We supply makers of small loaders, sweepers and mowers. They need a low speed, high torque hydraulic motor that carries a drive wheel directly on its shaft, with no gearbox or separate axle. It must run equally well in both directions. The machines work outdoors in mud and dust, and have their own parking brakes. Often two motors run in series, and many machines have no hose to spare for leakage oil. We expect to sell 3,000 motors a year.

Frames come in two kinds. One locates the motor in front of its flange. The other is bored 127 mm, and the rear of the motor must pass through that hole before any fittings are screwed in.

| Item | Target or limit |
|---|---|
| Oil supply, continuous | 75 L/min, 200 bar |
| Oil supply, 6 s in each minute | 115 L/min, 300 bar |
| Torque delivered at 200 bar | at least 550 Nm |
| Speed at 75 L/min | at least 250 rpm |
| Wheel load, halfway along the taper | 9 kN |
| Pressure in the case without a leakage hose | up to 120 bar |
| Oil temperature | −20 to 75 °C |
| Length behind the flange's front face | at most 200 mm |
| Mass | at most 15 kg |
| Works cost | at most 260 euros |
| Frame | four 13.6 mm holes on a 147.6 mm circle; pilots 107.9 mm in front, 127 mm behind |
| Wheel hub | SAE J501 taper, 1:8 from 31.75 mm, large end 50 mm before the flange face, 35 mm long; 7.94 mm key; 1-20 UNEF nut; 4 mm split pin |
| Hub skirt | bored 102 mm, reaching back to 32 mm from the flange face |
| Hoses | two SAE J1926 7/8-14 ports on top; one 7/16-20 port for an optional leakage hose |

**Design reasoning**

**1. How much oil a turn should take**

Speed allows at most 75,000 / 250 = 300 cm³ a turn. With 85% of the torque surviving friction, 550 Nm at 200 bar needs at least 203 cm³. I take 245 cm³, which leaves room on both sides:
- Torque before losses: 20 MPa × 245 cm³ / 2π = 780 Nm.
- Speed before leakage: 75 / 0.245 = 306 rpm.
- At 300 bar the torque is 1,170 Nm before losses. I size the shaft for 930 Nm, about 0.8 of that, because losses should be larger at 115 L/min. A test must show it.

**2. Fitting 245 cm³ through a 127 mm hole**

- A five-piston crank motor needs 49 cm³ a piston, so a 40 mm piston strokes 39 mm. A throw of 19.5 mm, a 15 mm pin radius and a 35 mm piston already make 69.5 mm from the axis, and the hole allows 63.5.
- A 25 cm³ gear motor at 3,000 rpm with a 10:1 reducer means two gear sets and two housings inside 200 mm and 260 euros.
- A star that orbits inside a ring of rollers gears itself down. With six lobes in seven rollers it makes six orbits a turn, so its chambers fill 42 times.

I choose the star. Rollers of 14.48 mm on a 59 mm circle leave room outside them for a seal and four bolts. With 2.88 mm of eccentricity each chamber changes by about 130.7 mm², so the ring is 44.7 mm wide: 42 × 130.7 × 44.7 = 245 cm³.

Fixed teeth in the ring would be cheaper, but the star would slide on them. Oil at 200 bar pushes it sideways with 20 × 44.7 × 44.5 = 40 kN. Free rollers turn that sliding into rolling.

**3. Feeding seven chambers in step**

A spool valve is simple, but its running gap can't be closed. If wear doubles the gap, leakage grows eightfold. I use a flat disc that turns with the star and is pressed on a plate with seven passages. Its twelve windows lead alternately to the two ports. A stepped balance ring behind it keeps the ports apart, and two springs start it with about 98 N. Oil pressure adds the rest.

**4. Taking the turning out of the orbit**

A loose main drive with a spline at each end passes only the star's rotation to the shaft. The hollow shaft lets it reach under the bearings, so its spline centres lie 79.1 mm apart and it leans only 2.1°. Over a 24 mm head that lean moves the tooth ends 0.44 mm, and the crowned flanks fall away by 0.6 mm there. The 22.5 mm neck sees 416 MPa in shear at 930 Nm, hence case-hardened 20MnCr5; its fatigue life isn't worked out yet. A shorter drive turns the valve, leaning 6°.

**5. Carrying the wheel**

Two 40 × 68 × 19 taper roller bearings stand back to back, with load centres 44 mm apart. The wheel load acts 46 mm outside the front one, so they carry 18.4 and 9.4 kN. A ball bearing of the same bore and outside diameter has a static rating of only about 11 kN. The hollow shaft bends at 414 Nm / 4,520 mm³ = 92 MPa under the front bearing.

Case oil at 120 bar also pushes the 35 mm journal outward with 11.5 kN, so a heavy retaining ring holds the rear bearing. The nose steps down to 91 mm at 27 mm from the flange to clear the hub's skirt.

**6. Leakage with no third hose**

Two ball check valves let leakage into whichever port has the lower pressure. A face seal at the shaft's rear end first sends the oil forward through the splines, out by two drillings behind the shaft seal and back through the bearings. The case therefore follows the return pressure, so the shaft seal is a 140 bar type with a steel washer behind it. In series the first motor's return feeds the second; where that passes 120 bar, the first needs a leakage hose.

**7. Closing the stack**

Housing, wear plate, gear ring, valve plate and valve housing are held by four 3/8 in bolts. At 65 Nm, 73% of a grade 8 bolt's proof load, each pulls about 65 / (0.2 × 0.0095) = 34 kN, 137 kN in all. O-rings 76 mm inside seal the four joints.

The port pad, bosses and keel of the valve housing would fill a 126.5 mm circle as cast, and 0.25 mm a side is less than a sand casting varies. So whatever stands outside a 126 mm circle is turned off. Its centre lies 9 mm above the shaft's, so the motor is lowered while it goes through the frame and then raised onto the pilot.

**Making 3,000 a year for 260 euros**

- Both housings, the gear ring and both plates are sand-cast ductile iron. This saves cutting their outlines from steel and asks for draft and machining stock. The valve housing's outside takes one more cut, to its 126 mm circle. Both plates are 19 mm thick, so they can share a blank.
- The valve housing's passages are drilled straight, from outside faces or through the ports and the valve chamber, which avoids cores.
- Shaft, star, drives, valve and balance ring are 20MnCr5, machined, case-hardened, then finished on their working faces. All splines have 12 teeth of module 2, so one hob form and one socket form serve them all.
- Rollers are 100Cr6, hardened and ground.
- Spacers, washer and nut are turned C45. Check plugs are free-cutting steel.
- The thrust disc, which lies loose between the ends of the two drives, is cut from spring steel strip. The springs are coiled from wire.
- Shipping caps are moulded polypropylene.

**Bought parts**

Bearings, retaining ring, all seals, key, pins, balls, drain plug and tie bolts.

**Order of assembly**

1. Build the shaft unit: bearings, spacers ground to suit, and a retaining ring picked by thickness.
2. Fit dust seal, washer and shaft seal in the front housing, then the shaft unit. From here on, each joint's O-ring goes into its groove before the joint is closed.
3. Add the wear plate with its seals, then main drive, gear ring, star, rollers and thrust disc.
4. Add valve drive, valve plate and disc valve, timed to the star.
5. Fit check valves, drain plug, pins, springs and balance ring in the valve housing, and lower it on.
6. Tighten the four bolts crosswise. Check the direction on the bench, then fit caps, key and nut.

**Check against the brief**

| Target | Verdict |
|---|---|
| 550 Nm at 200 bar | to be tested; 780 Nm before losses, about 660 expected |
| 250 rpm at 75 L/min | to be tested; 306 rpm before leakage |
| 300 bar, 115 L/min peaks | to be tested; see the joint below |
| 9 kN wheel load | to be tested; the shaft sees 92 MPa in bending at the front bearing and, with 930 Nm, 261 MPa at the taper's large end, but the keyway's notch and the bearings' life, with 11.5 kN of thrust on the rear one, must be calculated before release |
| 120 bar in the case | not shown; the seal is rated 140 bar, but a lip seal bears less as speed rises, so its maker must confirm 120 bar at 306 rpm, and at 469 in the peaks; retaining ring and joints to be tested |
| −20 to 75 °C | to be tested with the seals |
| Both directions | to be tested; each port has six windows, but its oil presses on a different area of the valve, so both closing forces must be worked out |
| Mud and dust | to be tested; a dust seal guards the shaft seal |
| 200 mm behind the flange face | met, 174.7 mm |
| 15 kg | met, 13.1 kg |
| Frame, both kinds | holes met, 13.6 mm on 147.6 mm; pilots drawn at 107.9 and 127 mm, their clearance still to be toleranced; passing the 127 mm hole met, as the turned valve housing leaves (127 − 126) / 2 = 0.5 mm a side and the cast corners of the plates and gear ring leave 1.4 mm; shipping caps come off first |
| Hub, skirt and hoses | met; taper, key, threads, pin hole and ports as in the brief; 5.5 mm a side inside the skirt |
| 260 euros | not costed; served by the cast stack, shared spline tools and stock seals and bearings |

**Weak spots**

- The valve housing's joint: with 300 bar round the valve and 120 bar in case and return, oil pushes it off with 58 kN while the joint stays dry. If full pressure crept out to the O-ring all round, that would be 123 kN, and bolts tightened by torque can fall a quarter short of their 137 kN. The flat joint must prevent it. A pressure test with the bolts set that quarter short must show that it does, and one at full torque that the front housing's threads hold. Since 0.75 × 137 = 103 kN is below 123 kN, the bolts must also be set by measured stretch, or be stronger.
- The valve housing's wall beside the drain drillings sees an estimated 260 MPa at 300 bar, to be tested. That is why it is ductile iron.
- The worst lobe bears on its roller with an estimated 2,600 MPa at 780 Nm, so both are 60 HRC. At 300 bar this rises to 2,600 × √1.5 = 3,180 MPa, so the pitting life has to be calculated.
- A valve fitted one tooth off reverses the motor, and the machine could run someone down. Each motor must be run on the bench with oil into port A and its direction checked before it ships, and again after any repair that opens the stack.
- Leakage lets a standing load creep, so the machine's brake must hold it.
- The dust seal can be changed only from inside.

design.py (build123d, millimetres) builds the pieces and their assembly, and ends with product, the parts list, where each made piece names the folder of its shop programs. Its other words: bodies: what moves as one, the first standing still; joins: how the copies of a body hold; joints: a tree, each at 0 in the pose drawn; holds_by: the pair that keeps a setting, or hand, or load; flexible: thin and springy; stops: copies that meet at the end of a range; couples: gears, screws, belts and cables; springs: their two ends; order: each copy with the way it comes from, and how far; show: about six seconds of the product at work; stands: false if it is held, hung or bolted down; mounted: what a wall, door or bench holds; planet: wheels on a carrier; part_of: the larger machine; yearly: how many are made in a year; spec: the ratings, loads, sizes and flows of such a product. Part 1 of 2:

FILE: design.py
"""Disc-valve orbital wheel motor, 245 cm3 a turn. In each piece Z runs along the shaft toward the nut and Y points up."""
from math import acos, asin, atan, atan2, cos, degrees, hypot, radians, sin, tan

from build123d import *


CONE_FIT, CUP_FIT, KEY_FIT, SEAL_FIT = 0.02, 0.03, 0.03, 0.2  # interference: shaft m5, housing N7; lip seals are sold oversize

# Bearing housing; z = 0 is the flange's front face
FLANGE, FLANGE_T, FLANGE_R = 137, 16, 13
MOUNT_PCD, MOUNT_D = 147.6, 13.6  # four-bolt wheel mount
PILOT_D, PILOT_Z = 107.9, 6
STEP_D, STEP_Z = 104, 27
NOSE_D, NOSE_Z = 91, 46
REAR_PILOT_D, REAR_Z = 127, -22  # the wheel mount's 5 in rear pilot
LIP_D, LIP_Z = 35.6, 44.5
DUST_D, DUST_Z = 42, 40.5  # dust seal 35 x 42 x 4
SEAL_D, SEAL_W, WASHER_T = 50, 6, 2  # shaft seal 35 x 50 x 6, wide enough that the oil holds its washer flat on the shoulder
SEAL_Z = DUST_Z - WASHER_T - SEAL_W
CAVITY_D = 65  # the least shoulder that clears the cage of a 32008 X
BEARING_ID, BEARING_OD, CONE_W, CUP_W, SPACER_W = 40, 68, 19, 14.5, 14  # ISO 355 32008 X
RACE = 28.5, 32  # small and large radius of the raceway
CUP_SEAT_D = BEARING_OD - CUP_FIT
# Each shaft unit is matched: the outer spacer is ground until the cups fill the housing, the inner one until the
# bearings have no play, and the retaining ring is picked by thickness so that it holds the cones tight.
SETTING = 0.05  # each cone stands out by what the press fits swell its bearing
SPACER_Z = REAR_Z + CUP_W
SHOULDER_Z = SPACER_Z + SPACER_W + CUP_W
COLLAR_Z = SPACER_Z + SPACER_W + SETTING + CONE_W

# The stack behind it
BARREL, BARREL_ARC, BARREL_CORNER = 94, 125, 13
WEAR_T, GEAR_W, PLATE_T = 19, 44.7, 19
GEAR_Z = REAR_Z - WEAR_T - GEAR_W
PLATE_Z = GEAR_Z - PLATE_T
TIE_PCD, TIE_HOLE = 93, 10
TIE_D, TIE_PITCH, TIE_L, TIE_AF, TIE_HEAD = 9.525, 25.4 / 24, 154.9, 14.3, 6  # 3/8-24 UNF
TIE_TAP, TIE_DRILL = 17, 21
ORING_ID, ORING_CORD, GROOVE_W, GROOVE_DEPTH = 76, 2, 2.6, 1.5
DRAIN_D, DRAIN_R = 3, 35.5  # case drain drilling
CENTRE_D = 29
RECESS_D, RECESS_DEPTH, WELL_D, WELL_DEPTH = CAVITY_D, 8, 44, 12  # wear plate
FACE_SEAL_D, FACE_SEAL_W, FACE_SEAL_DEPTH = 35, 3.6, 2
NOTCH_Y, NOTCH_R = 20.5, 1  # alignment notch along the gear ring
NICK_L = 3  # it runs on into both plates

# Gear set
ROLLERS, POCKET_D, ROLLER_PCD, ECCENTRIC = 7, 14.5, 59, 2.88
LOBES = ROLLERS - 1
ROLLER_D, TIP_PLAY, END_PLAY = POCKET_D - 0.02, 0.01, 0.04  # 0.04 of play across the set

# Splines
TEETH, MODULE, PRESSURE_ANGLE = 12, 2, 25
TOOTH_T, TIP_D, ROOT_D = 4.56, 28.4, 23
SPACE_T, MAJOR_D, MINOR_D = 4.84, 29.1, 24.5
RELIEF_D = 29.5
DRIVE_L, DRIVE_HEAD, DRIVE_NECK, DRIVE_BLEND, DRIVE_Z = 103.1, 24, 22.5, 10, 14.4
DRIVE_SPAN = DRIVE_L - DRIVE_HEAD
LINK_SPAN, LINK_HEAD, LINK_NECK, LINK_END, LINK_Z = 27.5, 4, 18, 3.6, PLATE_Z - 4.4  # its domes end its float, before its teeth meet the plate
DRIVE_TILT, LINK_TILT = (degrees(asin(ECCENTRIC / span)) for span in (DRIVE_SPAN, LINK_SPAN))
THRUST_D, THRUST_T, THRUST_Z = MINOR_D - 0.3, 1, GEAR_Z + 7.85  # loose disc in the star, between the ends of the two drives
# The drives' lean takes up part of their backlash.
DRIVE_CROWN, LINK_CROWN = 120, 12  # radius of a flank along its tooth; hobbed in tangent passes and blended

# Output shaft: SAE J501 1-1/4 taper, 1:8, with 5/16 key and 1-20 UNEF thread
TAPER_D, TAPER, TAPER_Z, TAPER_L = 31.75, 1 / 8, 50, 35
THREAD_Z, TIP_Z, THREAD_D, THREAD_PITCH = TAPER_Z + TAPER_L, 104, 25.4, 1.27
TAPER_ANGLE = degrees(atan(TAPER / 2))
KEY_W, KEY_L, KEYWAY_L, KEYWAY_DEPTH, KEYWAY_START = 7.94, 31.75, 36, 4.2, 1.5
KEYWAY_W = KEY_W - KEY_FIT
NECK_D, NECK_W = 23.6, 2.5  # thread relief
COTTER_D, COTTER_Z = 4, TAPER_Z + 49.2  # in the nut's slots when it bears on the standard's 38.1 hub
CENTRE_HOLE_D = 6.7
JOURNAL_D, COLLAR_D, SEAT_D = 35, 46, BEARING_ID + CONE_FIT
CLIP_D, CLIP_T, CLIP_W, CLIP_GROOVE_W = 37.5, 2.5, 4.4, 2.65  # DIN 471 40, heavy type
CLIP_Z = SPACER_Z - SETTING - CONE_W - CLIP_T  # the groove's loaded flank; its spare width lies under the cone
SHAFT_END_Z = REAR_Z - WELL_DEPTH + 0.5
SHAFT_BORE_D, SHAFT_FLOOR_Z, SHAFT_RELIEF_W = 30, 27, 3
OIL_D, OIL_R, OIL_Z, OIL_DEPTH = 3, 19.8, 30.7, 10
NUT_AF, NUT_T, NUT_Z, SLOT_W, SLOT_DEPTH = 35, 12, 89, 4, 4.7
SHAFT_POSE, COTTER_ANGLE = 27, 10

# Disc valve and balance ring
WINDOW_W, WINDOW_IN, WINDOW_OUT, MOUTH_OUT, MOUTH_DEPTH = 6, 23, 25.5, 27, 3
VALVE_D, VALVE_T, VALVE_LAND, VALVE_RIM_D = 61.9, 22, 10, 53
FACE_RELIEF_D, FACE_RELIEF_DEPTH = 36, 0.5  # at case pressure, so that the oil behind the valve outweighs the film on its face
TIMING = 90 / LOBES  # a quarter of an orbit
RIM_WINDOW_DEPTH, CENTRE_WINDOW_DEPTH = 17, 5
FEED_D, FEED_FRONT, FEED_BACK = 5.5, (24.5, -3), (11, -VALVE_T)
VENT_D, VENT_R, VENT_FRONT = 2, 19.5, (8, -8)
SOCKET_DEPTH, SOCKET_RELIEF_W = 8.3, 2
BALANCE_D, BALANCE_BORE, BALANCE_MOUTH, CHANNEL = 52, 26, 30, (34, 45)
BALANCE_LAND, BALANCE_HEAD, BALANCE_STEP, BALANCE_L, BALANCE_PLAY = 1.5, 4, 11.5, 18, 0.06
BALANCE_CORD, BALANCE_GROOVE_W, BALANCE_GROOVE_DEPTH, BALANCE_GROOVES = 2, 2.6, 1.75, (8.8, 15)  # a light squeeze, so that the springs can slide the ring
EAR_D, EAR_FLATS, EAR_NOTCH_W = 60, 53, 3.4  # two notched ears go over the pins, in sight
PIN_PCD, PIN_D, PIN_L = 57, 3, 14

# Valve housing; z = 0 is its front face
DRAFT = 1
BODY_L, BODY_CORNER, BODY_ROUND = 43, 16, 14
BOSS_L, BOSS_TOP_D, BOSS_BOTTOM_D, SPOT_D = 58, 18, 20, 25
PAD_Y, PAD_W, PAD_LEAN, PAD_FOOT, PAD_L = 57.5, 81, 6, -13, 70  # pad, bosses and keel pass through a frame bored for the rear pilot
PAD_PLAN = [(-45, 0, 0), (45, 0, 0), (44, -24, 3), (36, -33, 6), (34, -PAD_L, 18), (-29, -PAD_L, 12), (-31, -34, 4), (-44, -27, 2)]
KEEL_Y, KEEL_FLAT, KEEL_SHOULDER, KEEL_L, KEEL_NOSE, SPINE_W, BLEND = -53, 22, -41, 62, 10, 59, 6
PASS_D, PASS_Y = 126, 9  # the outside is turned to this circle, because a sand casting varies by more than the frame's bore would leave
CHAMBER_D, CHAMBER_DEPTH = 62, 27
BIG_D, BIG_DEPTH, SMALL_D, SMALL_DEPTH = 48, 34, 33, 54  # the two diameters set the valve's closing force
PORT_A, PORT_B, PASSAGE_D = (14, -45.5), (-14, -18), 12
PORT = dict(d=22.225, pitch=25.4 / 14, core=20.4, seat=23.95, angle=15, seat_depth=2.5, tap=16.7, drill=20)  # SAE J1926-1 7/8-14 UNF
PLUG = dict(d=11.11, pitch=25.4 / 20, core=9.9, seat=12.45, angle=12, seat_depth=2.4, tap=11.5, drill=14)  # SAE J1926-1 7/16-20 UNF
DRAIN_PORT_Z, DRAIN_FLOOR_Y, PLUG_SPOT_D = -28, -50.5, 21
CHECK_ANGLE, CHECK_D, CHECK_SEAT_Z, CHECK_FACE_Z, BALL_D, CHECK_LIFT = 17, 7, -34, -60, 5, 2
CROSS_D, SLANT_R, SLANT_ANGLE, SLANT_L = 4, 27.5, 20, 19  # drillings to the check valves
GALLERY_W = 3.4
PLUG_L, PLUG_HEAD_D, PLUG_HEAD, PLUG_AF, PLUG_SOCKET, STEM_D = 9, 14.3, 3, 4.76, 5, 3
PIN_SEAT, PIN_DEPTH, SPRING_HOLE, SPRING_DEPTH = PIN_D - 0.02, 6, 4.2, 10
WALL = 3  # the least iron between a drilling and a bore at another pressure
SPRING_PCD = SMALL_D + 2 * WALL + SPRING_HOLE
VALVE_SPRING = dict(wire=0.8, outer=4, active_coils=7, free_length=13.2, fitted_length=BIG_DEPTH + SPRING_DEPTH - VALVE_T - BALANCE_STEP)

# Shipping caps
CAP_D, CAP_H, CAP_CROWN_D, CAP_SHANK, CAP_WALL, CAP_RIBS = 31, 10, 20, 11, 2, 48
CAP_SPOKES, CAP_SPOKE_W, CAP_SPOKE_ANGLE = 4, 1.2, 15

# Plain rings as (bore, outside, width) and O-rings as (bore, cord)
INNER_SPACER, OUTER_SPACER = (BEARING_ID + 0.3, COLLAR_D, SPACER_W + 2 * SETTING), (61, BEARING_OD - 0.3, SPACER_W)
WASHER, FACE_SEAL = (JOURNAL_D + 0.3, SEAL_D - 0.1, WASHER_T), (32.5, 37.5, 3)
PLUG_ORING, OUTER_ORING, INNER_ORING = (9, 1.8), (44, BALANCE_CORD), (29, BALANCE_CORD)


def polar(r, angle):
    return r * cos(radians(angle)), r * sin(radians(angle))


def circle_of(pcd, count, start):
    return [polar(pcd / 2, start + k * 360 / count) for k in range(count)]


TIES, MOUNTS = circle_of(TIE_PCD, 4, 45), circle_of(MOUNT_PCD, 4, 45)
POCKETS = circle_of(ROLLER_PCD, ROLLERS, 90)
PIN_ANGLE = -CHECK_ANGLE  # so that a flat of the ring uncovers the drilling to port B's check valve
PINS, SPRINGS = circle_of(PIN_PCD, 2, PIN_ANGLE), circle_of(SPRING_PCD, 2, 90)
RING_VENT = polar(VENT_R, PIN_ANGLE)
CHECKS = [polar(DRAIN_R, -90 + side * CHECK_ANGLE) for side in (1, -1)]
DRAIN = (0, -DRAIN_R)
POINT = tan(radians(31))  # depth of a drill's point to its radius
BALL_Z = CHECK_SEAT_Z + CHECK_D / 2 * POINT - BALL_D / 2 / cos(radians(31))
STEM_L = BALL_Z - BALL_D / 2 - CHECK_LIFT - CHECK_FACE_Z  # from the check plug's seat; it guides the spring and stops the ball
CHECK_SPRING = dict(wire=0.4, outer=4.4, active_coils=10, free_length=18, fitted_length=round(BALL_Z - 1.75 - CHECK_FACE_Z - PLUG_L, 1))

# Turned outlines as (radius, z), each from its front or open end
NOSE_OUTLINE = [(NOSE_D / 2 - 0.7, NOSE_Z), (NOSE_D / 2, NOSE_Z - 0.7), (NOSE_D / 2, STEP_Z + 0.6), (NOSE_D / 2 + 0.6, STEP_Z),
                (STEP_D / 2 - 0.8, STEP_Z), (STEP_D / 2, STEP_Z - 0.8), (STEP_D / 2, PILOT_Z + 1.5), (PILOT_D / 2, PILOT_Z - 0.5),
                (PILOT_D / 2, 0.6), (PILOT_D / 2 + 0.6, 0)]
REAR_OUTLINE = [(REAR_PILOT_D / 2 - 1, REAR_Z), (REAR_PILOT_D / 2, REAR_Z + 1), (REAR_PILOT_D / 2, -FLANGE_T - 0.6), (REAR_PILOT_D / 2 + 0.6, -FLANGE_T)]
HOUSING_BORE = [(BEARING_OD / 2 + 0.5, REAR_Z), (CUP_SEAT_D / 2, REAR_Z + 1), (CUP_SEAT_D / 2, SHOULDER_Z), (CAVITY_D / 2, SHOULDER_Z),
                (CAVITY_D / 2, SEAL_Z - 5), (SEAL_D / 2 + 0.5, SEAL_Z - 1), (SEAL_D / 2, SEAL_Z), (SEAL_D / 2, DUST_Z), (DUST_D / 2 + 0.4, DUST_Z),
                (DUST_D / 2, DUST_Z + 0.8), (DUST_D / 2, LIP_Z), (LIP_D / 2, LIP_Z), (LIP_D / 2, NOSE_Z)]
SHAFT_FRONT = [(THREAD_D / 2 - 1.2, TIP_Z), (THREAD_D / 2, TIP_Z - 1.2), (THREAD_D / 2, THREAD_Z), ((TAPER_D - TAPER * TAPER_L) / 2, THREAD_Z),
               (TAPER_D / 2, TAPER_Z), (TAPER_D / 2, NOSE_Z + 3), (JOURNAL_D / 2, NOSE_Z), (JOURNAL_D / 2, SEAL_Z - 0.5),
               (JOURNAL_D / 2 + 1, SEAL_Z - 0.5), (COLLAR_D / 2, COLLAR_Z + 2), (COLLAR_D / 2, COLLAR_Z)]
SHAFT_REAR = [(SEAT_D / 2 - 0.6, SHAFT_END_Z), (SEAT_D / 2, SHAFT_END_Z + 1.5), (SEAT_D / 2, COLLAR_Z - 0.6), (SEAT_D / 2 + 0.6, COLLAR_Z)]
SHAFT_BORE = [(SHAFT_BORE_D / 2 + 0.5, SHAFT_END_Z), (SHAFT_BORE_D / 2, SHAFT_END_Z + 0.5), (SHAFT_BORE_D / 2, -2), (MINOR_D / 2, 0), (MINOR_D / 2, SHAFT_FLOOR_Z)]
DRIVE_HALF = [(3, DRIVE_HEAD / 2), (ROOT_D / 2, DRIVE_HEAD / 2 - 0.8), (TIP_D / 2 - 0.4, DRIVE_HEAD / 2 - 2), (TIP_D / 2, 0),
              (TIP_D / 2 - 0.4, 4 - DRIVE_HEAD / 2), (DRIVE_NECK / 2, -DRIVE_HEAD / 2 - 1)]
LINK_HALF = [(2, LINK_END), (ROOT_D / 2 - 2, LINK_HEAD / 2), (TIP_D / 2 - 0.2, LINK_HEAD / 2), (TIP_D / 2, 0),
             (TIP_D / 2 - 0.2, -LINK_HEAD / 2), (LINK_NECK / 2 + 1, -LINK_HEAD / 2), (LINK_NECK / 2, -LINK_HEAD / 2 - 1)]
WEAR_BORE = [(RECESS_D / 2, 0), (RECESS_D / 2, -RECESS_DEPTH), (WELL_D / 2, -RECESS_DEPTH), (WELL_D / 2, -WELL_DEPTH), (CENTRE_D / 2, -WELL_DEPTH), (CENTRE_D / 2, -WEAR_T)]
VALVE_OUTLINE = [(VALVE_D / 2 - 0.3, 0), (VALVE_D / 2, -0.3), (VALVE_D / 2, 0.5 - VALVE_LAND), (VALVE_D / 2 - 0.5, -VALVE_LAND),
                 (VALVE_RIM_D / 2 + 0.5, -VALVE_LAND), (VALVE_RIM_D / 2, -VALVE_LAND - 0.5), (VALVE_RIM_D / 2, -VALVE_T)]
BALANCE_FRONT = [(BALANCE_D / 2, 0), (BALANCE_D / 2, -BALANCE_LAND), (EAR_D / 2, -BALANCE_LAND)]
BALANCE_BACK = [(EAR_D / 2, -BALANCE_HEAD), ((BIG_D - BALANCE_PLAY) / 2, -BALANCE_HEAD), ((BIG_D - BALANCE_PLAY) / 2, -BALANCE_STEP),
                ((SMALL_D - BALANCE_PLAY) / 2, -BALANCE_STEP), ((SMALL_D - BALANCE_PLAY) / 2, 0.4 - BALANCE_L), (SMALL_D / 2 - 0.4, -BALANCE_L)]
BALANCE_INSIDE = [(BALANCE_MOUTH / 2, 0), (BALANCE_BORE / 2, -3), (BALANCE_BORE / 2, -BALANCE_L)]
VALVE_BORE = [(CHAMBER_D / 2 + 0.5, 0), (CHAMBER_D / 2, -0.5), (CHAMBER_D / 2, -CHAMBER_DEPTH), (BIG_D / 2 + 0.5, -CHAMBER_DEPTH), (BIG_D / 2, -CHAMBER_DEPTH - 1),
              (BIG_D / 2, -BIG_DEPTH), (SMALL_D / 2 + 0.5, -BIG_DEPTH), (SMALL_D / 2, -BIG_DEPTH - 1), (SMALL_D / 2, -SMALL_DEPTH)]
PLUG_OUTLINE = [(PLUG_HEAD_D / 2 - 0.6, PLUG_HEAD), (PLUG_HEAD_D / 2, PLUG_HEAD - 0.6), (PLUG_HEAD_D / 2, 0), (PLUG_ORING[0] / 2, 0), (PLUG_ORING[0] / 2, -2.5),
                (PLUG["d"] / 2, -2.5), (PLUG["d"] / 2, 0.8 - PLUG_L), (PLUG["d"] / 2 - 0.8, -PLUG_L)]
STEM_OUTLINE = [(STEM_D / 2, -PLUG_L), (STEM_D / 2, 0.5 - STEM_L), (STEM_D / 2 - 0.5, -STEM_L)]
NUT_OUTLINE = [(NUT_AF / 2, NUT_T), (NUT_AF / 2 + 3, NUT_T - 1), (NUT_AF / 2 + 3, 1), (NUT_AF / 2, 0)]


def half_section(points):
    with BuildSketch(Plane.XZ) as section:
        with BuildLine():
            Polyline(points, close=True)
        make_face()
    return section.sketch


def to_axis(points):
    return half_section([(0, points[0][1]), *points, (0, points[-1][1])])


def band(inner_d, outer_d, z0, z1):
    return half_section([(inner_d / 2, z0), (outer_d / 2, z0), (outer_d / 2, z1), (inner_d / 2, z1)])


def drilled(d, depth):
    """A drilled hole from z = 0 down, with its point."""
    with BuildPart() as hole:
        revolve(half_section([(0, 0), (d / 2, 0), (d / 2, -depth), (0, -depth - d / 2 * POINT)]), Axis.Z)
    return hole.part


def oring_port(size):
    """SAE J1926 port from z = 0 down: seal cone, 45 degree lead, thread and core hole."""
    cone, r = size["seat"] / 2 - size["seat_depth"] * tan(radians(size["angle"])), size["d"] / 2
    with BuildPart() as port:
        revolve(to_axis([(size["seat"] / 2, 0), (cone, -size["seat_depth"]), (r, r - cone - size["seat_depth"]), (r, -size["tap"]),
                         (size["core"] / 2, -size["tap"]), (size["core"] / 2, -size["drill"])]), Axis.Z)
    return port.part


def barrel(corner=BARREL_CORNER):
    """The stack's outline: a square with bowed sides."""
    with BuildSketch() as outline:
        Rectangle(BARREL + 2, BARREL + 2)
        for centre in circle_of(2 * BARREL_ARC - BARREL, 4, 0):
            with Locations(Location(centre, 45)):
                Circle(BARREL_ARC, mode=Mode.INTERSECT)
        fillet(outline.vertices(), corner)
    return outline.sketch


def flank(thickness, d):
    """Half the angle of an involute tooth at diameter d."""
    pitch_d, angle = TEETH * MODULE, radians(PRESSURE_ANGLE)
    rolled = acos(pitch_d * cos(angle) / d)
    return degrees(thickness / pitch_d + tan(angle) - angle - tan(rolled) + rolled)


def tooth(thickness, inner_d, outer_d, centre=0, gap=False):
    """The outline of one tooth, or of the gap between two."""
    ds = inner_d, (inner_d + outer_d) / 2, outer_d
    half = [180 / TEETH - flank(thickness, d) if gap else flank(thickness, d) for d in ds]
    left, right = ([polar(d / 2, centre + side * a) for d, a in zip(ds, half)] for side in (1, -1))
    with BuildSketch() as outline:
        with BuildLine():
            ThreePointArc(left)
            ThreePointArc(left[2], polar(outer_d / 2, centre), right[2])
            ThreePointArc(right[::-1])
            ThreePointArc(right[0], polar(inner_d / 2, centre), left[0])
        make_face()
    return outline.sketch


def inner_spline():
    with BuildSketch() as spline:
        Circle(MINOR_D / 2)
        with PolarLocations(0, TEETH):
            add(tooth(SPACE_T, MINOR_D - 0.2, MAJOR_D))
    return spline.sketch


def star_point(angle, offset=0):
    """The star's flank: an epitrochoid drawn in by the rollers' radius. Angle 0 is a root."""
    (x, y), (u, v) = polar(ROLLER_PCD / 2, angle), polar(ECCENTRIC, ROLLERS * angle)
    nx, ny = x - ROLLERS * u, y - ROLLERS * v
    inward = (ROLLER_D / 2 + TIP_PLAY - offset) / hypot(nx, ny)
    return -(y - v - inward * ny), x - u - inward * nx


def make_bearing_housing():
    with BuildPart() as housing:
        with BuildSketch():
            RectangleRounded(FLANGE, FLANGE, FLANGE_R)
        extrude(amount=-FLANGE_T)
        with Locations(MOUNTS):
            CounterSinkHole(MOUNT_D / 2, MOUNT_D / 2 + 0.4, FLANGE_T, 90)
        revolve(to_axis(NOSE_OUTLINE), Axis.Z)
        revolve(to_axis(REAR_OUTLINE), Axis.Z)
        revolve(to_axis(HOUSING_BORE), Axis.Z, mode=Mode.SUBTRACT)
        revolve(band(ORING_ID, ORING_ID + 2 * GROOVE_W, REAR_Z, REAR_Z + GROOVE_DEPTH), Axis.Z, mode=Mode.SUBTRACT)
        with Locations([Location((*at, REAR_Z), (180, 0, 0)) for at in TIES]):
            add(drilled(8.5, TIE_DRILL), mode=Mode.SUBTRACT)
            Cylinder(TIE_D / 2, 2 * TIE_TAP, mode=Mode.SUBTRACT)
    return housing.part


KEYWAY = Plane((0, TAPER_D / 2 - KEYWAY_DEPTH, TAPER_Z), x_dir=(1, 0, 0), z_dir=(0, 1, 0)).rotated((TAPER_ANGLE, 0, 0))
OIL_HOLES = [Rot(0, 0, a) * Pos(OIL_R, 0, OIL_Z) * Rot(0, 45, 0) for a in (0, 180)]
COTTER = Pos(0, 0, COTTER_Z) * Rot(0, 0, COTTER_ANGLE) * Rot(0, 90, 0)


def make_output_shaft():
    with BuildPart() as shaft:
        revolve(to_axis(SHAFT_FRONT + SHAFT_REAR[::-1]), Axis.Z)
        revolve(band(CLIP_D, COLLAR_D, CLIP_Z, CLIP_Z + CLIP_GROOVE_W), Axis.Z, mode=Mode.SUBTRACT)
        revolve(band(NECK_D, COLLAR_D, THREAD_Z, THREAD_Z + NECK_W), Axis.Z, mode=Mode.SUBTRACT)
        revolve(to_axis(SHAFT_BORE), Axis.Z, mode=Mode.SUBTRACT)
        revolve(to_axis([(RELIEF_D / 2, SHAFT_FLOOR_Z - SHAFT_RELIEF_W), (RELIEF_D / 2, SHAFT_FLOOR_Z)]), Axis.Z, mode=Mode.SUBTRACT)
        with BuildSketch(Plane.XY.offset(-3)):
            add(inner_spline())
        extrude(amount=SHAFT_FLOOR_Z + 2, mode=Mode.SUBTRACT)
        with BuildSketch(KEYWAY):
            with Locations((0, -KEYWAY_START - KEYWAY_L / 2)):
                SlotOverall(KEYWAY_L, KEYWAY_W, rotation=90)
        extrude(amount=KEY_W, mode=Mode.SUBTRACT)
        with Locations(OIL_HOLES):
            add(drilled(OIL_D, OIL_DEPTH), mode=Mode.SUBTRACT)
        with Locations(COTTER):
            Cylinder(COTTER_D / 2, COLLAR_D, mode=Mode.SUBTRACT)
        with Locations((0, 0, TIP_Z)):
            Cone(0, CENTRE_HOLE_D / 2, CENTRE_HOLE_D / 2 / tan(radians(30)), align=(Align.CENTER, Align.CENTER, Align.MAX), mode=Mode.SUBTRACT)
    return shaft.part


def make_slotted_nut():
    with BuildPart() as nut:
        with BuildSketch():
            RegularPolygon(NUT_AF / 2, 6, major_radius=False)
        extrude(amount=NUT_T)
        revolve(to_axis(NUT_OUTLINE), Axis.Z, mode=Mode.INTERSECT)
        Hole(THREAD_D / 2)
        with BuildSketch(Plane.XY.offset(NUT_T)):
            with PolarLocations(0, 3, 30, 180):
                Rectangle(2 * NUT_AF, SLOT_W)
        extrude(amount=-SLOT_DEPTH, mode=Mode.SUBTRACT)
    return nut.part


def plain_ring(inner_d, outer_d, width):
    with BuildPart() as ring:
        revolve(band(inner_d, outer_d, 0, width), Axis.Z)
    return ring.part


def plain_disc(d, height):
    with BuildPart() as disc:
        Cylinder(d / 2, height, align=(Align.CENTER, Align.CENTER, Align.MIN))
    return disc.part


def make_inner_spacer():
    return plain_ring(*INNER_SPACER)


def make_outer_spacer():
    return plain_ring(*OUTER_SPACER)


def make_backup_washer():
    return plain_ring(*WASHER)


def make_thrust_disc():
    return plain_disc(THRUST_D, THRUST_T)


NOTCH = (BARREL_ARC - BARREL / 2 - (BARREL_ARC**2 - NOTCH_Y**2) ** 0.5, NOTCH_Y)


def stack_blank(thickness, notch_z, notch_l):
    """A section of the stack from z = 0 down, with its bolt holes, the drain drilling and the alignment notch."""
    with BuildPart() as blank:
        extrude(barrel(), -thickness, dir=(0, 0, 1))
        with Locations(TIES):
            Hole(TIE_HOLE / 2)
        with Locations(DRAIN):
            Hole(DRAIN_D / 2)
        with Locations((*NOTCH, notch_z)):
            Cylinder(NOTCH_R, 2 * notch_l, mode=Mode.SUBTRACT)
    return blank.part


def make_wear_plate():
    with BuildPart() as plate:
        add(stack_blank(WEAR_T, -WEAR_T, NICK_L))
        revolve(to_axis(WEAR_BORE), Axis.Z, mode=Mode.SUBTRACT)
        revolve(band(FACE_SEAL_D - FACE_SEAL_W, FACE_SEAL_D + FACE_SEAL_W, -WELL_DEPTH - FACE_SEAL_DEPTH, -WELL_DEPTH), Axis.Z, mode=Mode.SUBTRACT)
        revolve(band(ORING_ID, ORING_ID + 2 * GROOVE_W, -WEAR_T, GROOVE_DEPTH - WEAR_T), Axis.Z, mode=Mode.SUBTRACT)
        with BuildSketch():  # lets case oil into the drain drilling
            SlotCenterPoint((0, -RECESS_D / 2), DRAIN, DRAIN_D + 1)
        extrude(amount=-DRAIN_D, mode=Mode.SUBTRACT)
    return plate.part


def make_gear_ring():
    with BuildPart() as ring:
        add(stack_blank(GEAR_W, 0, GEAR_W))
        Hole(ROLLER_PCD / 2)
        with Locations(POCKETS):
            Hole(POCKET_D / 2)
    return ring.part


def make_roller():
    with BuildPart() as roller:
        Cylinder(ROLLER_D / 2, GEAR_W - END_PLAY, align=(Align.CENTER, Align.CENTER, Align.MIN))
    return roller.part


def make_star():
    with BuildPart() as star:
        with BuildSketch():
            with BuildLine():
                Spline([star_point(a) for a in range(0, 360, 2)], periodic=True)
            make_face()
            add(inner_spline(), mode=Mode.SUBTRACT)
        extrude(amount=GEAR_W - END_PLAY, dir=(0, 0, 1))
    return star.part


def both_ends(half, span):
    return half + [(r, -span - z) for r, z in half[::-1]]


def crowned_drive(section, span, head, crown):
    """A link with barrel-crowned teeth at z = 0 and z = -span."""
    reach = head / 2 + 1
    with BuildPart() as gap:
        for z in (-reach, 0, reach):
            with BuildSketch(Plane.XY.offset(z)):
                add(tooth(TOOTH_T - z**2 / crown, ROOT_D, TIP_D + 0.2, 180 / TEETH, gap=True))
        loft()
    with BuildPart() as drive:
        revolve(section, Axis.Z)
        with Locations((0, 0, 0), (0, 0, -span)), PolarLocations(0, TEETH):
            add(gap.part, mode=Mode.SUBTRACT)
    return drive.part


def make_main_drive():
    section = to_axis(both_ends(DRIVE_HALF, DRIVE_SPAN))
    neck = section.vertices().filter_by(lambda v: abs(v.X - DRIVE_NECK / 2) < 0.01)
    return crowned_drive(fillet(neck, DRIVE_BLEND), DRIVE_SPAN, DRIVE_HEAD, DRIVE_CROWN)


def make_valve_drive():
    return crowned_drive(to_axis(both_ends(LINK_HALF, LINK_SPAN)), LINK_SPAN, LINK_HEAD, LINK_CROWN)


def windows(count, start, outer=WINDOW_OUT):
    with BuildSketch() as slots:
        with PolarLocations((WINDOW_IN + outer) / 2, count, start):
            SlotCenterToCenter(outer - WINDOW_IN, WINDOW_W)
    return slots.sketch


def make_valve_plate():
    with BuildPart() as plate:
        add(stack_blank(PLATE_T, 0, NICK_L))
        Hole(CENTRE_D / 2)
        extrude(windows(ROLLERS, -90), -PLATE_T, mode=Mode.SUBTRACT)
        extrude(windows(ROLLERS, -90, MOUTH_OUT), -MOUTH_DEPTH, mode=Mode.SUBTRACT)
        revolve(band(ORING_ID, ORING_ID + 2 * GROOVE_W, -GROOVE_DEPTH, 0), Axis.Z, mode=Mode.SUBTRACT)
    return plate.part


def slanted(start, end, angle):
    """The place of a drilling from start to end, both (radius, z), in the plane at that angle, and its length."""
    dr, dz = start[0] - end[0], start[1] - end[1]
    return Rot(0, 0, angle) * Pos(start[0], 0, start[1]) * Rot(0, degrees(atan2(dr, dz)), 0), hypot(dr, dz)


FEEDS = [slanted(FEED_BACK, FEED_FRONT, TIMING + k * 360 / LOBES) for k in range(LOBES)]
VENT = slanted((VENT_R, -VALVE_T), VENT_FRONT, -TIMING)


def make_disc_valve():
    with BuildPart() as valve:
        revolve(to_axis(VALVE_OUTLINE), Axis.Z)
        extrude(inner_spline(), -SOCKET_DEPTH, dir=(0, 0, 1), mode=Mode.SUBTRACT)
        revolve(to_axis([(RELIEF_D / 2, SOCKET_RELIEF_W - SOCKET_DEPTH), (RELIEF_D / 2, -SOCKET_DEPTH)]), Axis.Z, mode=Mode.SUBTRACT)
        revolve(to_axis([(FACE_RELIEF_D / 2, 0), (FACE_RELIEF_D / 2, -FACE_RELIEF_DEPTH)]), Axis.Z, mode=Mode.SUBTRACT)
        extrude(windows(LOBES, -TIMING), -RIM_WINDOW_DEPTH, mode=Mode.SUBTRACT)  # these break out of the rim: port B
        extrude(windows(LOBES, TIMING), -CENTRE_WINDOW_DEPTH, mode=Mode.SUBTRACT)  # these are drilled to the back: port A
        for d, (place, length) in [*((FEED_D, feed) for feed in FEEDS), (VENT_D, VENT)]:
            with Locations(place * Pos(0, 0, d)):
                add(drilled(d, length + d - 1), mode=Mode.SUBTRACT)
    return valve.part


def make_balance_ring():
    with BuildPart() as ring:
        revolve(half_section(BALANCE_FRONT + BALANCE_BACK + BALANCE_INSIDE[::-1]), Axis.Z)
        for d, z in zip((BIG_D, SMALL_D), BALANCE_GROOVES):
            revolve(band(d - 2 * BALANCE_GROOVE_DEPTH, d, -z - BALANCE_GROOVE_W / 2, -z + BALANCE_GROOVE_W / 2), Axis.Z, mode=Mode.SUBTRACT)
        revolve(band(*CHANNEL, -1, 0), Axis.Z, mode=Mode.SUBTRACT)  # at case pressure, between the two lands
        Box(2 * EAR_D, EAR_FLATS, 2 * EAR_D, rotation=(0, 0, PIN_ANGLE), mode=Mode.INTERSECT)
        with BuildSketch():
            with PolarLocations((PIN_PCD + EAR_D) / 4, 2, PIN_ANGLE):
                SlotCenterToCenter((EAR_D - PIN_PCD) / 2, EAR_NOTCH_W)
        extrude(amount=-BALANCE_HEAD, mode=Mode.SUBTRACT)
        with Locations(RING_VENT):  # drains the room between the two seals
            Hole(VENT_D / 2)
    return ring.part


def rounded(corners):
    """A polygon from (x, y, corner radius)."""
    with BuildSketch() as outline:
        with BuildLine():
            Polyline([c[:2] for c in corners], close=True)
        make_face()
        for x, y, r in corners:
            if r:
                fillet(outline.vertices().sort_by_distance((x, y, 0))[0], r)
    return outline.sketch


def valve_casting(stock=0):
    """The valve housing as cast; stock lies on the port pad."""
    with BuildPart() as pad:
        with BuildSketch(Plane.XZ):
            add(rounded(PAD_PLAN))
        extrude(amount=BARREL, both=True)
        with BuildSketch(Plane.YZ):
            add(rounded([(PAD_FOOT - 4, 1, 0), (PAD_Y + 1.5 * stock, 1, 0), (PAD_Y + 0.8 * stock, -PAD_L - 1, 0), (PAD_FOOT, -PAD_L - 1, 0)]))
        extrude(amount=BARREL, both=True, mode=Mode.INTERSECT)
        with BuildSketch(), Locations((0, PAD_Y)):  # its cheeks lean out to meet the body
            Trapezoid(PAD_W + 2 * BARREL * tan(radians(PAD_LEAN)), 2 * BARREL, 90 - PAD_LEAN)
        extrude(amount=2 * PAD_L, dir=(0, 0, -1), taper=DRAFT, mode=Mode.INTERSECT)
    with BuildPart() as spine:  # the four bolt bosses, blended into the middle and the keel
        with BuildSketch():
            keel = [(KEEL_FLAT / 2, KEEL_Y), (SPINE_W / 2, KEEL_SHOULDER), (SPINE_W / 2, PAD_Y - 5)]
            Polygon(*keel, *[(-x, y) for x, y in keel[::-1]], align=None)
            for x, y in TIES:
                with Locations((x, y)):
                    Circle((BOSS_TOP_D if y > 0 else BOSS_BOTTOM_D) / 2)
            offset(amount=BLEND)
            offset(amount=-BLEND - 3)
            offset(amount=3)
        extrude(amount=KEEL_L, dir=(0, 0, -1), taper=DRAFT)
        split(bisect_by=Plane((0, KEEL_Y, KEEL_NOSE - KEEL_L), z_dir=(0, 1, 1)))
    with BuildPart() as casting:
        extrude(barrel(BODY_CORNER), BODY_L, dir=(0, 0, -1), taper=DRAFT)
        fillet(casting.edges().group_by(Axis.Z)[0], BODY_ROUND)
        add([pad.part, spine.part])
    return casting.part


SLANT = Rot(0, 0, -90 - CHECK_ANGLE) * Pos(SLANT_R, 0, -CHAMBER_DEPTH) * Rot(0, -SLANT_ANGLE, 0)
CROSS_Y = -3  # where port A's passage ends and the drilling to its check valve starts
CROSS = Pos(CHECKS[0][0], CROSS_Y, PORT_A[1]) * Rot(-90, 0, 0)
TOP, BOTTOM, REAR = Rot(-90, 0, 0), Rot(90, 0, 0), Rot(180, 0, 0)


def make_valve_housing():
    with BuildPart() as housing:
        add(valve_casting())
        with Locations((0, PASS_Y)):
            Cylinder(PASS_D / 2, 3 * PAD_L, mode=Mode.INTERSECT)
        revolve(to_axis(VALVE_BORE), Axis.Z, mode=Mode.SUBTRACT)
        revolve(band(ORING_ID, ORING_ID + 2 * GROOVE_W, -GROOVE_DEPTH, 0), Axis.Z, mode=Mode.SUBTRACT)
        with BuildSketch():  # leads case oil to both check valves
            SlotArc(CenterArc((0, 0), DRAIN_R, -90 - CHECK_ANGLE, 2 * CHECK_ANGLE, mode=Mode.PRIVATE), GALLERY_W)
        extrude(amount=-DRAIN_D, mode=Mode.SUBTRACT)
        with Locations(TIES):
            Hole(TIE_HOLE / 2)
        for places, cutter in [
            ([Pos(x, PAD_Y, z) * TOP for x, z in (PORT_A, PORT_B)], oring_port(PORT)),
            ([Pos(PORT_A[0], PAD_Y, PORT_A[1]) * TOP], drilled(PASSAGE_D, PAD_Y - CROSS_Y)),
            ([Pos(PORT_B[0], PAD_Y, PORT_B[1]) * TOP], drilled(PASSAGE_D, PAD_Y - CHAMBER_D / 4)),
            ([CROSS], drilled(CROSS_D, CROSS_Y - CHECKS[0][1])),
            ([SLANT * Pos(0, 0, 2)], drilled(DRAIN_D, SLANT_L + 2)),
            ([Pos(*at, -BOSS_L) * REAR for at in TIES], plain_disc(SPOT_D, PAD_L)),
            ([Pos(*at, CHECK_FACE_Z) * REAR for at in CHECKS], plain_disc(PLUG_SPOT_D, PAD_L)),
            ([Pos(*at, CHECK_FACE_Z) * REAR for at in CHECKS], oring_port(PLUG)),
            ([Pos(*at, CHECK_FACE_Z) * REAR for at in CHECKS], drilled(CHECK_D, CHECK_SEAT_Z - CHECK_FACE_Z)),
            ([Pos(*at) for at in CHECKS], drilled(DRAIN_D, -CHECK_SEAT_Z)),
            ([Pos(*DRAIN)], drilled(DRAIN_D, 2 - DRAIN_PORT_Z)),
            ([Pos(0, DRAIN_FLOOR_Y, DRAIN_PORT_Z) * BOTTOM], plain_disc(PLUG_SPOT_D, PAD_L)),
            ([Pos(0, DRAIN_FLOOR_Y, DRAIN_PORT_Z) * BOTTOM], oring_port(PLUG)),
            ([Pos(0, DRAIN_FLOOR_Y, DRAIN_PORT_Z) * BOTTOM], drilled(CROSS_D, -DRAIN_FLOOR_Y - DRAIN_R)),
            ([Pos(*at, -CHAMBER_DEPTH) for at in PINS], drilled(PIN_SEAT, PIN_DEPTH + 0.5)),
            ([Pos(*at, -BIG_DEPTH - SPRING_DEPTH) for at in SPRINGS], plain_disc(SPRING_HOLE, SPRING_DEPTH)),
        ]:
            with Locations(places):
                add(cutter, mode=Mode.SUBTRACT)
    return housing.part


def socket_plug(outline):
    with BuildPart() as plug:
        revolve(to_axis(outline), Axis.Z)
        with BuildSketch(Plane.XY.offset(PLUG_HEAD)):
            RegularPolygon(PLUG_AF / 2, 6, major_radius=False)
        extrude(amount=-PLUG_SOCKET, mode=Mode.SUBTRACT)
        with Locations((0, 0, PLUG_HEAD)):
            add(drilled(PLUG_AF + 0.04, PLUG_SOCKET + 1), mode=Mode.SUBTRACT)
    return plug.part


def make_check_plug():
    return socket_plug(PLUG_OUTLINE + STEM_OUTLINE)


def make_valve_spring():
    return coil(VALVE_SPRING)


def make_check_spring():
    return coil(CHECK_SPRING)


def coil(spring):
    return plain_ring(spring["outer"] - 2 * spring["wire"], spring["outer"], spring["fitted_length"])


CAP_OUTLINE = [(0, CAP_H), (CAP_CROWN_D / 2, CAP_H), (CAP_CROWN_D / 2 + 0.3, CAP_WALL), (CAP_D / 2 - 2.2, CAP_WALL), (CAP_D / 2 - 1.9, CAP_H),
               (CAP_D / 2 - 0.6, CAP_H), (CAP_D / 2 - 0.3, 0), (PORT["d"] / 2, 0), (PORT["d"] / 2, 1 - CAP_SHANK), (PORT["d"] / 2 - 1, -CAP_SHANK),
               (CAP_CROWN_D / 2 - 1.4, -CAP_SHANK), (CAP_CROWN_D / 2 - 1.8, CAP_H - CAP_WALL), (0, CAP_H - CAP_WALL)]


def make_port_cap():
    with BuildPart() as cap:
        revolve(half_section(CAP_OUTLINE), Axis.Z)
        with Locations((0, 0, (CAP_H - 1) / 2)), PolarLocations(CAP_D / 2 - 0.6, CAP_RIBS):
            Cone(0.7, 0.55, CAP_H - 1)
        with BuildSketch(Plane.XY.offset(CAP_H)):  # spokes tie the crown to the rim
            with PolarLocations((CAP_CROWN_D + CAP_D) / 4 - 1, CAP_SPOKES, CAP_SPOKE_ANGLE):
                Rectangle((CAP_D - CAP_CROWN_D) / 2 - 1, CAP_SPOKE_W)
        extrude(amount=1 - CAP_H, taper=-DRAFT)
    return cap.part


# Bought parts
def make_bearing_cone():
    with BuildPart() as cone:
        revolve(half_section([(BEARING_ID / 2, 0), (BEARING_ID / 2 + 3.5, 0), (BEARING_ID / 2 + 3.5, 1), (RACE[0] + 0.2, 1), (RACE[1] - 0.3, CUP_W - 1), (RACE[1] - 0.3, CONE_W - 2),
                              (BEARING_ID / 2 + 6, CONE_W - 2), (BEARING_ID / 2 + 6, CONE_W), (BEARING_ID / 2 + 1, CONE_W), (BEARING_ID / 2, CONE_W - 1)]), Axis.Z)
    return cone.part


def make_bearing_cup():
    with BuildPart() as cup:
        revolve(half_section([(RACE[0], 0), (BEARING_OD / 2, 0), (BEARING_OD / 2, CUP_W), (RACE[1], CUP_W)]), Axis.Z)
    return cup.part


def make_retaining_ring():
    with BuildPart() as clip:
        with BuildSketch():
            with Locations((0, -0.6)):
                Circle(CLIP_D / 2 + CLIP_W - 0.6)
            Circle(CLIP_D / 2, mode=Mode.SUBTRACT)
            Rectangle(3, CLIP_D, align=(Align.CENTER, Align.MIN), mode=Mode.SUBTRACT)
        extrude(amount=CLIP_T)
    return clip.part


def make_lip_seal(outer_d, width):
    r, big = JOURNAL_D / 2, (outer_d + SEAL_FIT) / 2
    with BuildPart() as seal:  # the open side is at z = 0
        revolve(half_section([(big, 0), (big, width), (r + 0.4, width), (r - 0.2, 1), (r + 0.4, 0.3), (r + 1.2, 0.3), (r + 1.4, width - 1.5), (big - 1.2, width - 1.5), (big - 1.2, 0)]), Axis.Z)
    return seal.part


def make_oring(bore, cord):
    with BuildPart() as ring:
        Torus((bore + cord) / 2, cord / 2)
    return ring.part


def make_key():
    with BuildPart() as key:
        with BuildSketch(), Locations((0, -KEYWAY_START - KEY_W / 2)):
            Circle(KEY_W / 2)
            Rectangle(KEY_W, KEY_L - KEY_W / 2, align=(Align.CENTER, Align.MAX))
        extrude(amount=KEY_W)
    return key.part


def make_tie_bolt():
    with BuildPart() as bolt:
        with BuildSketch():
            RegularPolygon(TIE_AF / 2, 6, major_radius=False)
        extrude(amount=TIE_HEAD)
        revolve(to_axis([(TIE_AF / 2, TIE_HEAD), (TIE_AF, TIE_HEAD - 4), (TIE_AF, 0)]), Axis.Z, mode=Mode.INTERSECT)
        Cylinder(TIE_D / 2, TIE_L, align=(Align.CENTER, Align.CENTER, Align.MAX))
    return bolt.part


def make_drain_plug():
    return socket_plug(PLUG_OUTLINE)


def make_pin():
    with BuildPart() as pin:
        Cylinder(PIN_D / 2, PIN_L, align=(Align.CENTER, Align.CENTER, Align.MIN))
        chamfer(pin.edges().filter_by(GeomType.CIRCLE), 0.4)
    return pin.part


def make_ball():
    with BuildPart() as ball:
        Sphere(BALL_D / 2)
    return ball.part

# Places in the product: the shaft points to -y, and the star stands where the shaft's angle puts it
AXIS = Pos(0, 0, FLANGE / 2) * Rot(90, 0, 0)
SPIN = Rot(0, 0, SHAFT_POSE)
ORBIT_ANGLE = -LOBES * SHAFT_POSE
ORBIT, MESH = AXIS * Rot(0, 0, ORBIT_ANGLE), Rot(0, 0, SHAFT_POSE - ORBIT_ANGLE)
SHAFT, REAR_END = AXIS * SPIN, AXIS * Pos(0, 0, PLATE_Z)
STAR = ORBIT * Pos(0, ECCENTRIC, GEAR_Z + END_PLAY / 2) * MESH
DRIVE = ORBIT * Pos(0, 0, DRIVE_Z) * Rot(DRIVE_TILT, 0, 0) * MESH
LINK = ORBIT * Pos(0, 0, LINK_Z) * Rot(-LINK_TILT, 0, 0) * Pos(0, 0, LINK_SPAN) * MESH
BALANCE = REAR_END * Pos(0, 0, -VALVE_T)
PLUGS = [REAR_END * Pos(*at, CHECK_FACE_Z) * REAR for at in CHECKS] + [REAR_END * Pos(0, DRAIN_FLOOR_Y, DRAIN_PORT_Z) * BOTTOM]
BEARINGS = AXIS * Pos(0, 0, SPACER_Z + SPACER_W), AXIS * Pos(0, 0, SPACER_Z) * REAR
SQUEEZED = GROOVE_DEPTH / 2
SECTION_SEALS = REAR_Z + SQUEEZED, REAR_Z - WEAR_T + SQUEEZED, GEAR_Z - SQUEEZED, PLATE_Z - SQUEEZED

if __name__ == "__main__":
    cone, cup, roller, bolt, cap, plug = make_bearing_cone(), make_bearing_cup(), make_roller(), make_tie_bolt(), make_port_cap(), make_check_plug()
    section_seal, plug_seal, pin, ball = make_oring(ORING_ID, ORING_CORD), make_oring(*PLUG_ORING), make_pin(), make_ball()
    valve_spring, check_spring = make_valve_spring(), make_check_spring()
    assembly = Compound(children=[
        AXIS * make_bearing_housing(),  # Bearing housing-1
        AXIS * Pos(0, 0, LIP_Z) * REAR * make_lip_seal(DUST_D, LIP_Z - DUST_Z),  # Dust seal-1
        AXIS * Pos(0, 0, DUST_Z - WASHER_T) * make_backup_washer(),  # Backup washer-1
        AXIS * Pos(0, 0, SEAL_Z) * make_lip_seal(SEAL_D, SEAL_W),  # Shaft seal-1
        SHAFT * make_output_shaft(),  # Output shaft-1
        SHAFT * KEYWAY.location * make_key(),  # Key-1
        SHAFT * Pos(0, 0, NUT_Z) * Rot(0, 0, COTTER_ANGLE - 30) * make_slotted_nut(),  # Slotted nut-1
        *[place * Pos(0, 0, SETTING) * cone for place in BEARINGS],  # Bearing cone
        *[place * cup for place in BEARINGS],  # Bearing cup
        AXIS * Pos(0, 0, SPACER_Z - SETTING) * make_inner_spacer(),  # Inner spacer-1
        AXIS * Pos(0, 0, SPACER_Z) * make_outer_spacer(),  # Outer spacer-1
        SHAFT * Pos(0, 0, CLIP_Z) * make_retaining_ring(),  # Retaining ring-1
        AXIS * Pos(0, 0, REAR_Z) * make_wear_plate(),  # Wear plate-1
        AXIS * Pos(0, 0, REAR_Z - WELL_DEPTH - FACE_SEAL_DEPTH) * plain_ring(*FACE_SEAL),  # Shaft face seal-1
        *[AXIS * Pos(0, 0, z) * section_seal for z in SECTION_SEALS],  # Section seal
        DRIVE * make_main_drive(),  # Main drive-1
        AXIS * Pos(0, 0, GEAR_Z + GEAR_W) * make_gear_ring(),  # Gear ring-1
        *[AXIS * Pos(*at, GEAR_Z + END_PLAY / 2) * roller for at in POCKETS],  # Roller
        STAR * make_star(),  # Star-1
        ORBIT * Pos(0, ECCENTRIC, THRUST_Z) * make_thrust_disc(),  # Thrust disc-1
        LINK * make_valve_drive(),  # Valve drive-1
        AXIS * Pos(0, 0, GEAR_Z) * make_valve_plate(),  # Valve plate-1
        REAR_END * SPIN * make_disc_valve(),  # Disc valve-1
        BALANCE * make_balance_ring(),  # Balance ring-1
        BALANCE * Pos(0, 0, -BALANCE_GROOVES[0]) * make_oring(*OUTER_ORING),  # Outer balance seal-1
        BALANCE * Pos(0, 0, -BALANCE_GROOVES[1]) * make_oring(*INNER_ORING),  # Inner balance seal-1
        REAR_END * make_valve_housing(),  # Valve housing-1
        *[REAR_END * Pos(*at, -CHAMBER_DEPTH - PIN_DEPTH) * pin for at in PINS],  # Pin
        *[REAR_END * Pos(*at, -BIG_DEPTH - SPRING_DEPTH) * valve_spring for at in SPRINGS],  # Valve spring
        *[REAR_END * Pos(*at, BALL_Z) * ball for at in CHECKS],  # Check ball
        *[REAR_END * Pos(*at, CHECK_FACE_Z + PLUG_L) * check_spring for at in CHECKS],  # Check spring
        *[place * plug for place in PLUGS[:2]],  # Check plug
        PLUGS[2] * make_drain_plug(),  # Drain plug-1
        *[place * Pos(0, 0, -1.1) * plug_seal for place in PLUGS],  # Plug seal
        *[REAR_END * Pos(*at, -BOSS_L) * REAR * bolt for at in TIES],  # Tie bolt
        *[REAR_END * Pos(x, PAD_Y, z) * TOP * cap for x, z in (PORT_A, PORT_B)],  # Port cap
    ])


def spot(place, *at):
    return list((place * Pos(*at)).position)


def way(place):
    return list(Plane(place).z_dir)


def made(name, material, finish, **more):
    return {name: {"folder": name.lower().replace(" ", "_"), "material": material, "finish": finish, **more}}


def thread(male, d, pitch, start, end):
    return {"male": male, "d": d, "pitch": pitch, "from": list(start), "to": list(end)}


def copies(name, count):
    return [f"{name}-{k + 1}" for k in range(count)]


def put(*names, side=(0, 1, 0), travel=80):
    return {"put": list(names), "from": list(side), "travel": travel}


def in_port(port):
    return spot(REAR_END, port[0], PAD_Y - PORT["tap"], port[1])


def in_chamber(k):
    return spot(AXIS, *polar(MOUTH_OUT, -90 + k * 360 / ROLLERS), GEAR_Z + 4)


BAR_RATED, PEAK_BAR, CASE_BAR, WHEEL_LOAD = 200, 300, 140, 10_000
TORQUE, PEAK_TORQUE = 780, 930  # Nm: at the rated pressure without losses, and the intermittent limit
FORWARD, BACK, UP, DOWN = (0, -1, 0), (0, 1, 0), (0, 0, 1), (0, 0, -1)
BALANCE_LIFT, CHECK_NAMES = BIG_DEPTH - VALVE_T - BALANCE_STEP, ("check A", "check B")
CASE_STEEL, BEARING = "case-hardening steel 20MnCr5", "tapered roller bearing 32008 X, 40 x 68 x 19"
RUBBER, URETHANE = ({"material": f"rubber {kind}", "finish": "black rubber"} for kind in ("NBR", "PU"))
CAP_THREAD = thread(True, PORT["d"], PORT["pitch"], (0, 0, 0), (0, 0, -CAP_SHANK))
PLUG_THREAD = thread(True, PLUG["d"], PLUG["pitch"], (0, 0, -2.5), (0, 0, -PLUG_L))

product = {
    "name": "Disc-valve orbital hydraulic wheel motor, 245 cm3/rev",
    "yearly": 3000,
    "pieces": {
        # the paint is masked off the nose's face, the joint faces and all bores, which stay bare
        **made("Bearing housing", "ductile iron", "black paint", threads=[thread(False, TIE_D, TIE_PITCH, (*at, REAR_Z), (*at, REAR_Z + TIE_TAP)) for at in TIES]),
        **made("Output shaft", CASE_STEEL, "steel", threads=[thread(True, THREAD_D, THREAD_PITCH, (0, 0, TIP_Z), (0, 0, THREAD_Z))]),
        **made("Slotted nut", "steel C45", "yellow zinc", threads=[thread(False, THREAD_D, THREAD_PITCH, (0, 0, 0), (0, 0, NUT_T))]),
        **made("Inner spacer", "steel C45", "steel"),
        **made("Outer spacer", "steel C45", "steel"),
        **made("Backup washer", "steel C45", "steel"),
        **made("Wear plate", "ductile iron GJS-600", "black paint"),
        **made("Gear ring", "ductile iron GJS-600", "black paint"),
        **made("Roller", "bearing steel 100Cr6", "steel"),
        **made("Star", CASE_STEEL, "steel"),
        **made("Main drive", CASE_STEEL, "steel"),
        **made("Thrust disc", "spring steel", "steel"),
        **made("Valve drive", CASE_STEEL, "steel"),
        **made("Valve plate", "ductile iron GJS-600", "black paint"),
        **made("Disc valve", CASE_STEEL, "steel"),
        **made("Balance ring", CASE_STEEL, "steel"),
        **made("Valve housing", "ductile iron GJS-600", "black paint", threads=[
            *(thread(False, PORT["d"], PORT["pitch"], (x, PAD_Y, z), (x, PAD_Y - PORT["tap"], z)) for x, z in (PORT_A, PORT_B)),
            *(thread(False, PLUG["d"], PLUG["pitch"], (*at, CHECK_FACE_Z), (*at, CHECK_FACE_Z + PLUG["tap"])) for at in CHECKS),
            thread(False, PLUG["d"], PLUG["pitch"], (0, DRAIN_FLOOR_Y, DRAIN_PORT_Z), (0, DRAIN_FLOOR_Y + PLUG["tap"], DRAIN_PORT_Z))]),
        **made("Check plug", "free-cutting steel 11SMnPb30", "zinc steel", threads=[PLUG_THREAD]),
        **made("Valve spring", "spring steel", "steel"),
        **made("Check spring", "spring steel", "steel"),
        **made("Port cap", "PP", "black plastic", threads=[CAP_THREAD]),
        "Bearing cone": {"bought": BEARING, "material": "bearing steel 100Cr6", "finish": "steel"},
        "Bearing cup": {"bought": BEARING, "material": "bearing steel 100Cr6", "finish": "steel"},
        "Retaining ring": {"bought": "retaining ring DIN 471 40 x 2.5, heavy type, in graded thicknesses", "material": "spring steel", "finish": "blackened steel", "flexible": True},
        "Dust seal": {"bought": "dust lip seal 35 x 42 x 4, NBR", **RUBBER},
        "Shaft seal": {"bought": "high-pressure shaft seal 35 x 50 x 6, NBR, 140 bar", **RUBBER},
        "Shaft face seal": {"bought": "square-section seal ring 32.5 x 37.5 x 3, PU", **URETHANE},
        "Section seal": {"bought": f"ORING {ORING_ID}x{ORING_CORD}", **RUBBER},
        # hard polyurethane bridges the ring's play at the peak pressure without a back-up ring
        "Outer balance seal": {"bought": "O-ring {} x {}, PU 90 Shore A".format(*OUTER_ORING), **URETHANE},
        "Inner balance seal": {"bought": "O-ring {} x {}, PU 90 Shore A".format(*INNER_ORING), **URETHANE},
        "Plug seal": {"bought": "ORING {}x{}".format(*PLUG_ORING), **RUBBER},
        "Key": {"bought": "parallel key 5/16 x 5/16 x 1-1/4 in, one end round", "material": "steel C45", "finish": "steel"},
        "Pin": {"bought": f"ISO2338 {PIN_D}x{PIN_L}"},
        "Check ball": {"bought": f"BALL {BALL_D}"},
        "Drain plug": {"bought": "hex socket plug SAE J514 7/16-20 UNF", "material": "steel C45", "finish": "zinc steel", "threads": [PLUG_THREAD]},
        "Tie bolt": {"bought": "hexagon bolt 3/8-24 UNF x 155, grade 8", "material": "alloy steel 42CrMo4", "finish": "blackened steel",
                     "threads": [thread(True, TIE_D, TIE_PITCH, (0, 0, 30 - TIE_L), (0, 0, -TIE_L))]},
    },
    "bodies": {
        "frame": ["Bearing housing-1"],
        # the nut is only run on: it is tightened and pinned when the wheel hub is fitted
        "shaft": ["Output shaft-1", "Key-1", "Slotted nut-1", *copies("Bearing cone", 2), "Inner spacer-1", "Retaining ring-1"],
        "line of centres": ["Thrust disc-1"],  # there is no crank: oil drives the star round, and the loose disc only rides in it
        "star": ["Star-1"], "main drive": ["Main drive-1"], "valve drive": ["Valve drive-1"], "valve": ["Disc valve-1"],
        "balance ring": ["Balance ring-1", "Outer balance seal-1", "Inner balance seal-1"], "check A": ["Check ball-1"], "check B": ["Check ball-2"],
    },
